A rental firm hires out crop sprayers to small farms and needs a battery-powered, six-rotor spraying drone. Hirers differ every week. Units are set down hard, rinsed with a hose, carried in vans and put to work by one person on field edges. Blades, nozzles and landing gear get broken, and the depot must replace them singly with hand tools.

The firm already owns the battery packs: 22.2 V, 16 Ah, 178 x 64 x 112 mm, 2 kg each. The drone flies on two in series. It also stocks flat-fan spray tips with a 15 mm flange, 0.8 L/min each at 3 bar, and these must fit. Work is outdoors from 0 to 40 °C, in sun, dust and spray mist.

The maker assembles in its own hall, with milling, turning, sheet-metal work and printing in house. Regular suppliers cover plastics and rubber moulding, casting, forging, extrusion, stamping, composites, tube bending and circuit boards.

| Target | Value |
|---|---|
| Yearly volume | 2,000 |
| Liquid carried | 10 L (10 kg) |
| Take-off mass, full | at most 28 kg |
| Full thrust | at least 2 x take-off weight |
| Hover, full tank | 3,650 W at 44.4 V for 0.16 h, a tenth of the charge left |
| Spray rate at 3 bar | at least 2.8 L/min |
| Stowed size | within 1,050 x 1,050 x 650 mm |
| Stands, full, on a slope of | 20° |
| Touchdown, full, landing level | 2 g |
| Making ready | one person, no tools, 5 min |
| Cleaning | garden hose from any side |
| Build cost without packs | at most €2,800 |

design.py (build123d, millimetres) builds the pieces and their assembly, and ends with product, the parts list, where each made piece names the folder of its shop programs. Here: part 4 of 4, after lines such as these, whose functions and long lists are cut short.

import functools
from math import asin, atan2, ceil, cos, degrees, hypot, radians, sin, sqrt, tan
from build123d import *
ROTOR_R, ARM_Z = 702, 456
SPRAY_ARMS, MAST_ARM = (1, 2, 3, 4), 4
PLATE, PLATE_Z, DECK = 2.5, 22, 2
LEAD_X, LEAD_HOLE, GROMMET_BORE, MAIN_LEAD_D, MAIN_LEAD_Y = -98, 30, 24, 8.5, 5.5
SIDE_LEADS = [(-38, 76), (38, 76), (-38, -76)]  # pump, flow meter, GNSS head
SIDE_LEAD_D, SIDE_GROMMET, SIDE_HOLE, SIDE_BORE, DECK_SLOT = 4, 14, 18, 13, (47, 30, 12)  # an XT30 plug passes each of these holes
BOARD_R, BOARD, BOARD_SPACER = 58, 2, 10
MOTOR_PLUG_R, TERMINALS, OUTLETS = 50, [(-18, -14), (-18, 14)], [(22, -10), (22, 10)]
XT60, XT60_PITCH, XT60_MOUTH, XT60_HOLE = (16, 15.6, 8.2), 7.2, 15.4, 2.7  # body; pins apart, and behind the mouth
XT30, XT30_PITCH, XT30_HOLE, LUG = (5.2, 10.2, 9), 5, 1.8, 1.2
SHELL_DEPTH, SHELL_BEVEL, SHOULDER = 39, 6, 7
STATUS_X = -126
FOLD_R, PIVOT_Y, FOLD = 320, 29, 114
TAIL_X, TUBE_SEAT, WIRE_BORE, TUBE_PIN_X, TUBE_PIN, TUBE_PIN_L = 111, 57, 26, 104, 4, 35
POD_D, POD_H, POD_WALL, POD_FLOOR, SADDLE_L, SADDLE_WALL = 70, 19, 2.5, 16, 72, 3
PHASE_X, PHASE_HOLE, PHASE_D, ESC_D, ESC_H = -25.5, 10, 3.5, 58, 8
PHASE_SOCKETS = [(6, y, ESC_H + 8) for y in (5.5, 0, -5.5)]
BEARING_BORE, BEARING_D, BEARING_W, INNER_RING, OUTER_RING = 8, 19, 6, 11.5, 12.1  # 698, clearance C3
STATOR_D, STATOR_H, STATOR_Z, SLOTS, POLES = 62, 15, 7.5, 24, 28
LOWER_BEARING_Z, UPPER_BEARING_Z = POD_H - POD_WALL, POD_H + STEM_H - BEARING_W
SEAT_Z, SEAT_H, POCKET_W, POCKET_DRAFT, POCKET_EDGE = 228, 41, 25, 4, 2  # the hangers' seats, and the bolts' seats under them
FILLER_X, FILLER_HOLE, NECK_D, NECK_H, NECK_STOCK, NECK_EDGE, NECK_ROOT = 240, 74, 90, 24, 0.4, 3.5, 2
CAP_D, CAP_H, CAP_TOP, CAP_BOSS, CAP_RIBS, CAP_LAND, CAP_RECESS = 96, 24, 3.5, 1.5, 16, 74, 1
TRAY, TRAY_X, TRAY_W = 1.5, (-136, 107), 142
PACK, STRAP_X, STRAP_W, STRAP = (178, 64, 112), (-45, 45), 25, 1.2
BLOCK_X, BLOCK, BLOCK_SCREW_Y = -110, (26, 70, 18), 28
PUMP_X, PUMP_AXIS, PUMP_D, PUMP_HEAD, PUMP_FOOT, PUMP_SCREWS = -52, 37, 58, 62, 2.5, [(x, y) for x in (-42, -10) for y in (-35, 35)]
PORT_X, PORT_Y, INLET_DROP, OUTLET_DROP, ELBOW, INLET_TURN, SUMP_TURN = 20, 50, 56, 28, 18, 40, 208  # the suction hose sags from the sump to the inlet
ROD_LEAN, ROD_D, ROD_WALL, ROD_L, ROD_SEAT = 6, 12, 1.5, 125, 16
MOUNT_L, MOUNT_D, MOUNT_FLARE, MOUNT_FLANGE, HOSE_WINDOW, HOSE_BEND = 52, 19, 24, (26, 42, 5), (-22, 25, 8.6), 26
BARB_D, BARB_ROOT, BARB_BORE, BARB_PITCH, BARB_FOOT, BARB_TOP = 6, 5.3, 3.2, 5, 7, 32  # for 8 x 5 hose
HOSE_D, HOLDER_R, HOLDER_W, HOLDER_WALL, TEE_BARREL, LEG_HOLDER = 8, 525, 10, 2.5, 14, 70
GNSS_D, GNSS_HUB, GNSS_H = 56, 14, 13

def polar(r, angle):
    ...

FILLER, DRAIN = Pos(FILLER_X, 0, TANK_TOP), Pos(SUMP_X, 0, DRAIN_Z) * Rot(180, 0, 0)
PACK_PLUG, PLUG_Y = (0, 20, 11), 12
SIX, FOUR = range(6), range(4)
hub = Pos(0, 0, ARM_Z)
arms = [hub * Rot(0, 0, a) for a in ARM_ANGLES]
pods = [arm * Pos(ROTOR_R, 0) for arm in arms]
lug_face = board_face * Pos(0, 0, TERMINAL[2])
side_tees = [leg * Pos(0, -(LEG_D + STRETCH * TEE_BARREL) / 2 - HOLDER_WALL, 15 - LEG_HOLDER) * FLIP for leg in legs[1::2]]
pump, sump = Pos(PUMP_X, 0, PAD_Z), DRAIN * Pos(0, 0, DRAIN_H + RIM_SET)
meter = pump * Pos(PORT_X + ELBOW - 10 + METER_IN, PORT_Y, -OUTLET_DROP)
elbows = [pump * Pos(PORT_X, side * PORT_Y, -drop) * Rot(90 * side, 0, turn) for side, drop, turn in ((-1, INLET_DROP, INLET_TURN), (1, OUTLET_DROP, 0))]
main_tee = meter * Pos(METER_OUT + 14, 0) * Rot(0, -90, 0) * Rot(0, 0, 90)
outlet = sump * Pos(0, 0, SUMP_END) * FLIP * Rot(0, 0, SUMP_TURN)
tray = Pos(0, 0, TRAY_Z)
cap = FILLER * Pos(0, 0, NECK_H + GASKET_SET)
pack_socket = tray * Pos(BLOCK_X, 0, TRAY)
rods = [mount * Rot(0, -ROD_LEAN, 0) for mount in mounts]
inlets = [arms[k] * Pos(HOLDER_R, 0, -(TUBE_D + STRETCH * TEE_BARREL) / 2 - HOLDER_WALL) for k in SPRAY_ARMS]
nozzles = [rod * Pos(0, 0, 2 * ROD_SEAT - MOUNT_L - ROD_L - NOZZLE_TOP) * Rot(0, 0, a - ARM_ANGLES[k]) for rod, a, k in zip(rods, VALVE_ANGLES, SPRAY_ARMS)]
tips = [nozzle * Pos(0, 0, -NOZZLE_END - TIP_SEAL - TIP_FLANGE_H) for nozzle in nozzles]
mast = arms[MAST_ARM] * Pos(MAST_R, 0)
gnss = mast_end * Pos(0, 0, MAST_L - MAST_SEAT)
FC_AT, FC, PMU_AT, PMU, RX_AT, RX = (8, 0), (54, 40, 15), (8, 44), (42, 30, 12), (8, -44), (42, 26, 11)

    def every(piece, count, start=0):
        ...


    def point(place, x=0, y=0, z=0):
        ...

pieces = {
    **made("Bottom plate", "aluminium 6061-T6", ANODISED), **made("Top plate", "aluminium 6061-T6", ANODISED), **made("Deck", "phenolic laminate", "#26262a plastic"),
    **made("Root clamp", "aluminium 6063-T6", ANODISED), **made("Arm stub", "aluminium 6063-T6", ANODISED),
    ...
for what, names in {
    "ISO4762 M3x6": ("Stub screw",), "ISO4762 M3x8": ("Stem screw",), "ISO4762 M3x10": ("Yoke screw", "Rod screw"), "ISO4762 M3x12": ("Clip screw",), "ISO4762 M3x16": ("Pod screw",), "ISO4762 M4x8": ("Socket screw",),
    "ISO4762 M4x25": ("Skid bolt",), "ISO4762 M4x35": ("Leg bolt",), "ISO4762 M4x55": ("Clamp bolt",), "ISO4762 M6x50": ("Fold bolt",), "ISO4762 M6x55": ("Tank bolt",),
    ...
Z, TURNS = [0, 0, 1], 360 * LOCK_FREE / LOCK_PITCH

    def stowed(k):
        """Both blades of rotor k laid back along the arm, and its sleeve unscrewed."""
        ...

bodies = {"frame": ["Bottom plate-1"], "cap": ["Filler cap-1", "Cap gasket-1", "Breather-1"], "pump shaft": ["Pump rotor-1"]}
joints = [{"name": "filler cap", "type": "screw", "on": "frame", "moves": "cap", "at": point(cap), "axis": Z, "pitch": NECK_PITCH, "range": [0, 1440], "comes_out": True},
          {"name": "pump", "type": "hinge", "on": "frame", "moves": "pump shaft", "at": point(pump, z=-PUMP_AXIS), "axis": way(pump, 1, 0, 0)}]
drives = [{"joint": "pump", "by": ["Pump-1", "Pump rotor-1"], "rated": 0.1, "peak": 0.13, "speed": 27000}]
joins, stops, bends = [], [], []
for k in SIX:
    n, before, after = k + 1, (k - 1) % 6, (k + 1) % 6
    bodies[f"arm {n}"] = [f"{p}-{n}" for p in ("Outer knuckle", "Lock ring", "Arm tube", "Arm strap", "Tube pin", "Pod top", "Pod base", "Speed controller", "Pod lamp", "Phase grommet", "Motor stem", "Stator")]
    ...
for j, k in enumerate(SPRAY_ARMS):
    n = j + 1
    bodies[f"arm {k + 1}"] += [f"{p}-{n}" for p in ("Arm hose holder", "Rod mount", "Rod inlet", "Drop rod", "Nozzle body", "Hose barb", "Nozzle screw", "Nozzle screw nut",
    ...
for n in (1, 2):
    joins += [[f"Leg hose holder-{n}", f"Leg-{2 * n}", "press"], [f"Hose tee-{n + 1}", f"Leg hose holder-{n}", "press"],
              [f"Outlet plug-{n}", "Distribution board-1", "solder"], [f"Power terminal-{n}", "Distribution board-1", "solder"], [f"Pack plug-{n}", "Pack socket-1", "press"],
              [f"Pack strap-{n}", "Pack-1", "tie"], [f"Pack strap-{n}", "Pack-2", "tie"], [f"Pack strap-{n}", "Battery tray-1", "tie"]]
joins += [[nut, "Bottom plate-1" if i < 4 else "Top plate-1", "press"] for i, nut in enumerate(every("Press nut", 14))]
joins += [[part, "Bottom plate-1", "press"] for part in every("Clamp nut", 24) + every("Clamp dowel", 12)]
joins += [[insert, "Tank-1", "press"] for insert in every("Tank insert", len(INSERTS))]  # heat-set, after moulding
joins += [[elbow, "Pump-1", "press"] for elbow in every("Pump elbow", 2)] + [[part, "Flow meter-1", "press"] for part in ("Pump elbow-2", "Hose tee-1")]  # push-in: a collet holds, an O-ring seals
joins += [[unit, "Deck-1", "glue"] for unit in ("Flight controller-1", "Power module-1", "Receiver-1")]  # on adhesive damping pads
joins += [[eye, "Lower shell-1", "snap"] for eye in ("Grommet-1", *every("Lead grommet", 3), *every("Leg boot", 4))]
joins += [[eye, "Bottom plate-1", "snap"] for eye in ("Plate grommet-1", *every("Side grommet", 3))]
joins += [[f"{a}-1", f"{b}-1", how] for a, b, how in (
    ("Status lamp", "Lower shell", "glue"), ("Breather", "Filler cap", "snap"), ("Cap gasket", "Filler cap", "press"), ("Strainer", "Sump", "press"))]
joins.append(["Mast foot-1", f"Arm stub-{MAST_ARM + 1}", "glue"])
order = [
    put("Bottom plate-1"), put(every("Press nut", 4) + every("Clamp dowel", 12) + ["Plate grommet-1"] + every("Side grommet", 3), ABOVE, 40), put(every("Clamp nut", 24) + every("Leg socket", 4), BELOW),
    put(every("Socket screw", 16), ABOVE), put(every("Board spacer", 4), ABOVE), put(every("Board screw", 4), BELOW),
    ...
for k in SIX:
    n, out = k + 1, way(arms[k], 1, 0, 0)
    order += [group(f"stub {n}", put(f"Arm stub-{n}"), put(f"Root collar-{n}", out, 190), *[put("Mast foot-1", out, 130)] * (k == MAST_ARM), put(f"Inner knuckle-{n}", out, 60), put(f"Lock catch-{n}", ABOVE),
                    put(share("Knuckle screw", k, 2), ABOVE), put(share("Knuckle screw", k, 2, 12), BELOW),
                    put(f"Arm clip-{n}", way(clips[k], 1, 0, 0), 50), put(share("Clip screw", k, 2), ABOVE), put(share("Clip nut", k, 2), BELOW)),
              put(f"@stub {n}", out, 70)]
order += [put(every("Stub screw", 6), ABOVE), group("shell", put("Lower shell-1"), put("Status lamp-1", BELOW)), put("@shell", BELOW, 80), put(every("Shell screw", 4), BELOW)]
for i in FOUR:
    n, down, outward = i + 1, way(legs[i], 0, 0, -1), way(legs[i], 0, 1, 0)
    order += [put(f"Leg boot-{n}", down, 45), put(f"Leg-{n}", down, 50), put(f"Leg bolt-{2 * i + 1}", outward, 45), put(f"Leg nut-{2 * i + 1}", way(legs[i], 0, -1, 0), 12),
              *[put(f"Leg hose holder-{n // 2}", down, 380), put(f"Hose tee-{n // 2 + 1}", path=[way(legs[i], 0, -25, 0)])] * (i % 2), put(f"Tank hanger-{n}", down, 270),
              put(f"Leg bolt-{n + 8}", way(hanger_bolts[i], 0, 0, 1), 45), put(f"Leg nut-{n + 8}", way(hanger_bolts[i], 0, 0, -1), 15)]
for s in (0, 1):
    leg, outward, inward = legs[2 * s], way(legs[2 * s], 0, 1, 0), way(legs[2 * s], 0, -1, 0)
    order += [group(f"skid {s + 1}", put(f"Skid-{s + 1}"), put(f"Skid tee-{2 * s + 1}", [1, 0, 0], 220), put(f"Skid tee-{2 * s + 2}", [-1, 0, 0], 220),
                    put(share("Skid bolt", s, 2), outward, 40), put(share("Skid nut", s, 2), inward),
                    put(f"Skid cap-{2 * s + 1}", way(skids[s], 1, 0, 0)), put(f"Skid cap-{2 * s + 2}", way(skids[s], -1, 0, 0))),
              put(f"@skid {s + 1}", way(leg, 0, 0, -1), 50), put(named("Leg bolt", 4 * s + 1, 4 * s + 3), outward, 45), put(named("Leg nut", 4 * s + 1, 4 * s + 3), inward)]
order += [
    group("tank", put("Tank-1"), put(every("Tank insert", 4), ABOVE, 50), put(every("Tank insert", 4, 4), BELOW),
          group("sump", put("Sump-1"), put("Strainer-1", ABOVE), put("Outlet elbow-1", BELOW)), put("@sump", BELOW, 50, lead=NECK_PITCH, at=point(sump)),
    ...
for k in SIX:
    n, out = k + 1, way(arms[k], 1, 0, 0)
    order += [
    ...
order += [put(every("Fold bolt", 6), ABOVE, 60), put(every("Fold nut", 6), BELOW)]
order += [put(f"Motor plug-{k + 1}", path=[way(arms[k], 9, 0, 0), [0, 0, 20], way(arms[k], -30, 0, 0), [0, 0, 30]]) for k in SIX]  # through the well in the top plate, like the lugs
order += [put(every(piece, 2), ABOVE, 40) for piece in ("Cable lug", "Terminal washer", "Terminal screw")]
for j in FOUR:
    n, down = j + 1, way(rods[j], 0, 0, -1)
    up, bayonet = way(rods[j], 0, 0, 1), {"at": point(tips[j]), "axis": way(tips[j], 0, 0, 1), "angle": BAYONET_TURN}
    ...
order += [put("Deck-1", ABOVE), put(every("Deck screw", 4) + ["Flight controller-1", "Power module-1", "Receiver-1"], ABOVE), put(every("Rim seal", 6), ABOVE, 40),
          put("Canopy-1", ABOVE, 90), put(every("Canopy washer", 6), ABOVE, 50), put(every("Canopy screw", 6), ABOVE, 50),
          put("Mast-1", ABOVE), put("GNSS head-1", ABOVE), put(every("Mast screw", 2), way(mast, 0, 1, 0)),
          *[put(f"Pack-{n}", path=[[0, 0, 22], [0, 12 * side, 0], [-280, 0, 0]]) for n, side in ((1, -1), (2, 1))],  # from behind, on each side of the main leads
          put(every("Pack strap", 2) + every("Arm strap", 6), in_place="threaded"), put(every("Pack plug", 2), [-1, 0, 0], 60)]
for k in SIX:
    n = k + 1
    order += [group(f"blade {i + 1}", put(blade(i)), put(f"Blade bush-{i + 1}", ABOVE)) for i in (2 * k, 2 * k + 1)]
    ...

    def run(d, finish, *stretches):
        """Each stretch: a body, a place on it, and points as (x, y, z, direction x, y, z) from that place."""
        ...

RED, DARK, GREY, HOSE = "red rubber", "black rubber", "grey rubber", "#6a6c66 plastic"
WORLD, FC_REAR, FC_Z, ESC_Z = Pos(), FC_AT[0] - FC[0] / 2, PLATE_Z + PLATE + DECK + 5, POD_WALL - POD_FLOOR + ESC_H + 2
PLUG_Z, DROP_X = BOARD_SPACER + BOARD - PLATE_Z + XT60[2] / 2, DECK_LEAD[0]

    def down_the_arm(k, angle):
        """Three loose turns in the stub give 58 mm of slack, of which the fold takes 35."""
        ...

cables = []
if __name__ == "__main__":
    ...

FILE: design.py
    for k in SIX:
        arm, y = f"arm {k + 1}", (3, 8, 13, -13, -8, -3)[k]
        for finish, side in ((RED, 1), (DARK, -1)):
            cables.append(run(4.4, finish, ("frame", arms[k], (MOTOR_PLUG_R + 17, XT60_PITCH / 2 * side, PLUG_Z, 1, 0, 0)), *down_the_arm(k, 90 - 120 * side),
                              (arm, arms[k], (FOLD_R + TUBE_PIN_X, 7.5 * side, ESC_Z, 1, 0, 0), (ROTOR_R - 45, 7.5 * side, ESC_Z, 1, 0, 0), (ROTOR_R - 8, 7.5 * side, ESC_Z, 1, 0, 0))))
        turn = (DROP_X - 4, y, 20, 0, 0, -1) if k in (2, 3) else (DROP_X, y, 23, 0, 0, -1)
        cables.append(run(2, GREY, ("frame", hub, (FC_REAR, y, FC_Z + 3, -1, 0, 0), turn, *[(DROP_X + 13, 1.6 * y, 12, 1, 0.1 * y * (k in (1, 4)), 0)] * (k not in (2, 3))),
                          ("frame", arms[k], (76, 0, 8, 1, 0, 0)), *down_the_arm(k, 90),
                          (arm, arms[k], (FOLD_R + TUBE_PIN_X, 7.5, 4, 1, 0, 0), (ROTOR_R - 45, 10, 3, 1, 0, 0), (ROTOR_R - 8, 12, ESC_Z, 1, 0, 0))))
        for socket, a in zip(PHASE_SOCKETS, (60, 180, 300)):  # the bend is slack enough to open the pod and pull the plugs
            x, y = polar(2.1, a)
            cables.append(run(PHASE_D, DARK, (arm, pods[k], (*socket[:2], POD_WALL - POD_FLOOR + socket[2], -1, 0, 0), (PHASE_X + 14, socket[1], POD_WALL - POD_FLOOR + socket[2], -1, 0, 0),
                                              (PHASE_X + x, y, POD_H - POD_WALL - 1, 0, 0, 1), (PHASE_X + x, y, POD_H + STATOR_Z - 2, 0, 0, 1))))
        cables.append(run(1.6, GREY, (arm, pods[k], (12, 0, ESC_Z, 1, 0, 0), (POD_D / 2 - 5.7, 0, ESC_Z, 1, 0, 0))))
    PLUG_END, PLUG_LEVEL = BLOCK_X - BLOCK[0] / 2 - 14, TRAY + BLOCK[2] / 2
    for finish, side in ((RED, 1), (DARK, -1)):
        cables.append(run(MAIN_LEAD_D, finish, ("frame", pack_socket, (2, MAIN_LEAD_Y * side, BLOCK[2], 0, 0, 1)),
                          ("frame", hub, (LEAD_X, MAIN_LEAD_Y * side, -SHELL_DEPTH, 0, 0, 1), (LEAD_X + 14, 7 * side, -7, 1, 0.12 * side, 1)),
                          ("frame", lug_face, (TERMINALS[0][0] - 22, TERMINALS[1][1] * side, 4.5, 1, 0, 0))))
        for pack in (1, -1):
            cables.append(run(6.5, finish, ("frame", tray, (-PACK[0] / 2, pack * PACK[1] / 2 + 5 * side, 62, -1, 0, 0), (PLUG_END, 22 * pack + 5 * side, 64, -1, -0.15 * pack, 0),
                                            (PLUG_END - 27, 15 * pack + 5 * side, 37, 0, -0.1 * pack, -1), (PLUG_END, PLUG_Y * pack + 5 * side, PLUG_LEVEL, 1, 0, 0))))

    def into_the_hub(x, y):
        """Straight up through a grommet that grips it and through the bottom plate, then in over the board."""
        return "frame", hub, (x, y, -SHELL_DEPTH - 4, 0, 0, 1), (x, y, -PLATE_Z + 2, 0, 0, 1), (0.7 * x, 0.7 * y, 12, -x, -y, 0)

    def up_to_the_controller(y):
        return "frame", hub, (DROP_X - 2, y, 24, 0.15, -y / 20, 1), (FC_REAR, y / 2, FC_Z + 8, 1, 0, 0)

    OUTLET_Z = BOARD_SPACER + BOARD - PLATE_Z + 2 * XT30[2]
    cables += [
        run(SIDE_LEAD_D, DARK, ("frame", pump, (-26, PUMP_D / 2, -PUMP_AXIS, 0, 1, 0)),
            ("frame", WORLD, (-52, 112, 138, 0.4, 1, 0.7), (-26, 165, 200, 0.1, 0.2, 1), (-24, 138, 274, 0, -0.55, 1), (-30, 88, 360, 0, -0.4, 1)), into_the_hub(*SIDE_LEADS[0]),
            ("frame", hub, (-6, 8, 12, 0.4, -1, 0), (OUTLETS[0][0] - XT30[0] / 2, OUTLETS[0][1], OUTLET_Z - 4, 1, 0, 0))),
        run(2, GREY, ("frame", hub, (OUTLETS[0][0] + XT30[0] / 2, OUTLETS[0][1], OUTLET_Z - 3, 1, 0, 0), (49, -8, 25, 0, 0, 1), (FC_AT[0] + FC[0] / 2, -8, FC_Z + 6, -1, 0, 0))),
        run(SIDE_LEAD_D, DARK, ("frame", meter, (0, 14, 0, 0, 1, 0)),
            ("frame", WORLD, (16, 116, 140, 0.3, 1, 0.9), (28, 157, 208, 0, 0.05, 1), (30, 137, 274, 0, -0.55, 1), (34, 88, 360, 0, -0.4, 1)), into_the_hub(*SIDE_LEADS[1]),
            ("frame", hub, (-20, 32, 8, -1, -0.4, 0)), up_to_the_controller(16)),
        run(SIDE_LEAD_D, DARK, ("frame", gnss, (11, 11, GNSS_HUB + 2.8, 0, 0, -1)), ("frame", mast, (-3, 13, 46, -0.5, 0.1, -1), (-18, 23, 12, -0.2, 0.2, -1), (-34, 18, -34, -1, -0.4, -1)),
            ("frame", hub, (-20, -110, -SHELL_DEPTH - 26, -0.6, 1, 0)), into_the_hub(*SIDE_LEADS[2]), up_to_the_controller(-16)),
        run(1.2, GREY, ("frame", hub, (STATUS_X, 0, 5 - SHELL_DEPTH, 0, 0, 1), (STATUS_X + 10, 0, -29, 1, 0, 0), (LEAD_X - 9, 0, -24, 0, 0, 1), (LEAD_X, 0, 2, 1, 0, 1), (-66, 3, 15, 1, 0, 0.2), (DROP_X - 3, 6, 28, 0.3, 0, 1), (FC_REAR, 6, FC_Z + 8, 1, 0, 0))),
        run(3, RED, ("frame", hub, (OUTLETS[1][0] + XT30[0] / 2, OUTLETS[1][1], OUTLET_Z - 3, 1, 0, 0), (49, 6, 25, 0, 0.2, 1), (48, 26, FC_Z + 9, -0.2, 1, -0.1), (PMU_AT[0] + PMU[0] / 2, PMU_AT[1], FC_Z, -1, 0, 0))),
        *[run(2, GREY, ("frame", hub, (at[0] - size[0] / 2, at[1], FC_Z, -1, 0, 0), (FC_REAR - 13, (at[1] + y) / 2, FC_Z + 2, 0, -y, 0), (FC_REAR, y, FC_Z + 3, 1, 0, 0)))
          for at, size, y in ((PMU_AT, PMU, 17), (RX_AT, RX, -17))],
        run(3, DARK, ("frame", FILLER, *[(*polar(NECK_D / 2 + 2, a), 2.5, *polar(1, a + 90), 0) for a in range(0, 316, 45)],  # the cap's tether is tied round the neck
                      (CAP_D / 2 + 6, -6, 14, 0.1, 0.6, 1), (CAP_D / 2 + 6, 0, 32, 0, 0, 1), (CAP_D / 2 - 10, 0, 46, -1, 0, 0)),
            ("cap", cap, (20, 0, 11, -1, 0, -0.6), (7.5, 0, 7, -1, 0, 0)))]  # its eye turns on the breather's head

    # Hoses: sump > pump > flow meter > tee > a tee on each rear leg > a union on each arm > down inside the rod > the nozzle's barb; 3.2 L/min at 3 bar.
    # Each is drawn only to its fitting's mouth
    cables.append(run(12, HOSE, ("frame", outlet, (ELBOW + 4, 0, -ELBOW, 1, 0, 0)), ("frame", WORLD, (28, -38, 55, -1, -0.45, 0)), ("frame", elbows[0], (ELBOW, 0, 0, -1, 0, 0))))
    for tee, side in zip(side_tees, (1, -1)):
        cables.append(run(HOSE_D, HOSE, ("frame", main_tee, (side * ELBOW, 0, 0, side, 0, 0)),
                          ("frame", WORLD, *[(36, -30, 120, -0.2, -1, 0.15)] * (side < 0), (18, 100 * side, 139, -0.7, side, 0.7), (-26, 150 * side, 181, -0.7, 0.6 * side, 1),
                           (-40, 158 * side, 222, -0.1, -0.1 * side, 1), (-46, 136 * side, 290, -0.25, -0.4 * side, 1)),
                          ("frame", tee, (0, 0, 24, 0, 0, -1))))
    for j, k in enumerate(SPRAY_ARMS):
        side, rear = (1 if j < 2 else -1), j in (1, 2)
        mouth = side * (-1 if rear else 1)
        cables.append(run(HOSE_D, HOSE, ("frame", side_tees[j // 2], (mouth * ELBOW, 0, 0, mouth, 0, 0)), ("frame", arms[k], (215, 0, -48, 1, 0, 0.2)),
                          (f"arm {k + 1}", arms[k], (420, 0, -46, 1, 0, 0.1)), (f"arm {k + 1}", inlets[j], (-ELBOW, 0, 0, 1, 0, 0))))
        bend = [(x - HOSE_BEND, 0, z + ROD_SEAT - MOUNT_L - 4, z, 0, -x) for x, z in (polar(HOSE_BEND, a) for a in (70, 35, 0))]
        cables.append(run(HOSE_D, HOSE, (f"arm {k + 1}", inlets[j], (ELBOW, 0, 0, 1, 0, 0)), (f"arm {k + 1}", arms[k], (ROTOR_R - SADDLE_L, 0, -28, 1, 0, 0)),
                          (f"arm {k + 1}", rods[j], *bend), (f"arm {k + 1}", nozzles[j], (0, 0, BARB_TOP, 0, 0, -1))))

    spin = {f"rotor {k + 1}": 360 * (-1) ** k for k in SIX}
    product = {
        "name": "Agricultural spraying hexacopter, 10 L",
        "yearly": 2000,
        "pieces": pieces, "bodies": bodies, "joins": joins, "joints": joints, "stops": stops, "bends": bends, "drives": drives, "cables": cables, "order": order,
        "tools": [{"on": "Tank-1", "at": [20, 0, SEAT_Z - SEAT_H / 2], "payload_kg": 10}],
        "balances": True,
        "tolerances": {"Motor stem": {"features": [{"at": [0, 0, z - POD_H + BEARING_W / 2], "size": "JS6"} for z in (LOWER_BEARING_Z, UPPER_BEARING_Z)]}},
        "carries": [{"on": ["Tank-1"], "newtons": 100}],
        "show": [{"light": True, "seconds": 0.3}, {"move": {**spin, "pump": 720}, "seconds": 0.6, "steady": True},
                 {"move": {joint: value + spin.get(joint, 0) for k in SIX for joint, value in stowed(k).items()}, "seconds": 1.5},
                 {"move": {f"fold {k + 1}": FOLD for k in SIX}, "seconds": 1.7}],
        # Mass: a tally of the pieces, 26.6 kg at take-off less 10 kg of liquid
        "spec": {"grams": 16600, "volts": 44.4, "watts": 3650, "run_hours": 0.16,
                 "loads": [{"on": stem, "newtons": 110, "way": Z} for stem in every("Motor stem", 6)],  # full thrust, 93 N at 5,100 rpm, and a gust
                 "flows": [{"of": "water", "bar": 0, "in": point(DRAIN, z=-60), "out": point(outlet, ELBOW + 2, 0, -ELBOW), "bore": 8},
                           *[{"of": "water", "bar": 4, "in": point(nozzle, z=BARB_TOP - 2), "out": point(tip, z=-5.2), "bore": 1} for nozzle, tip in zip(nozzles, tips)]]},
    }
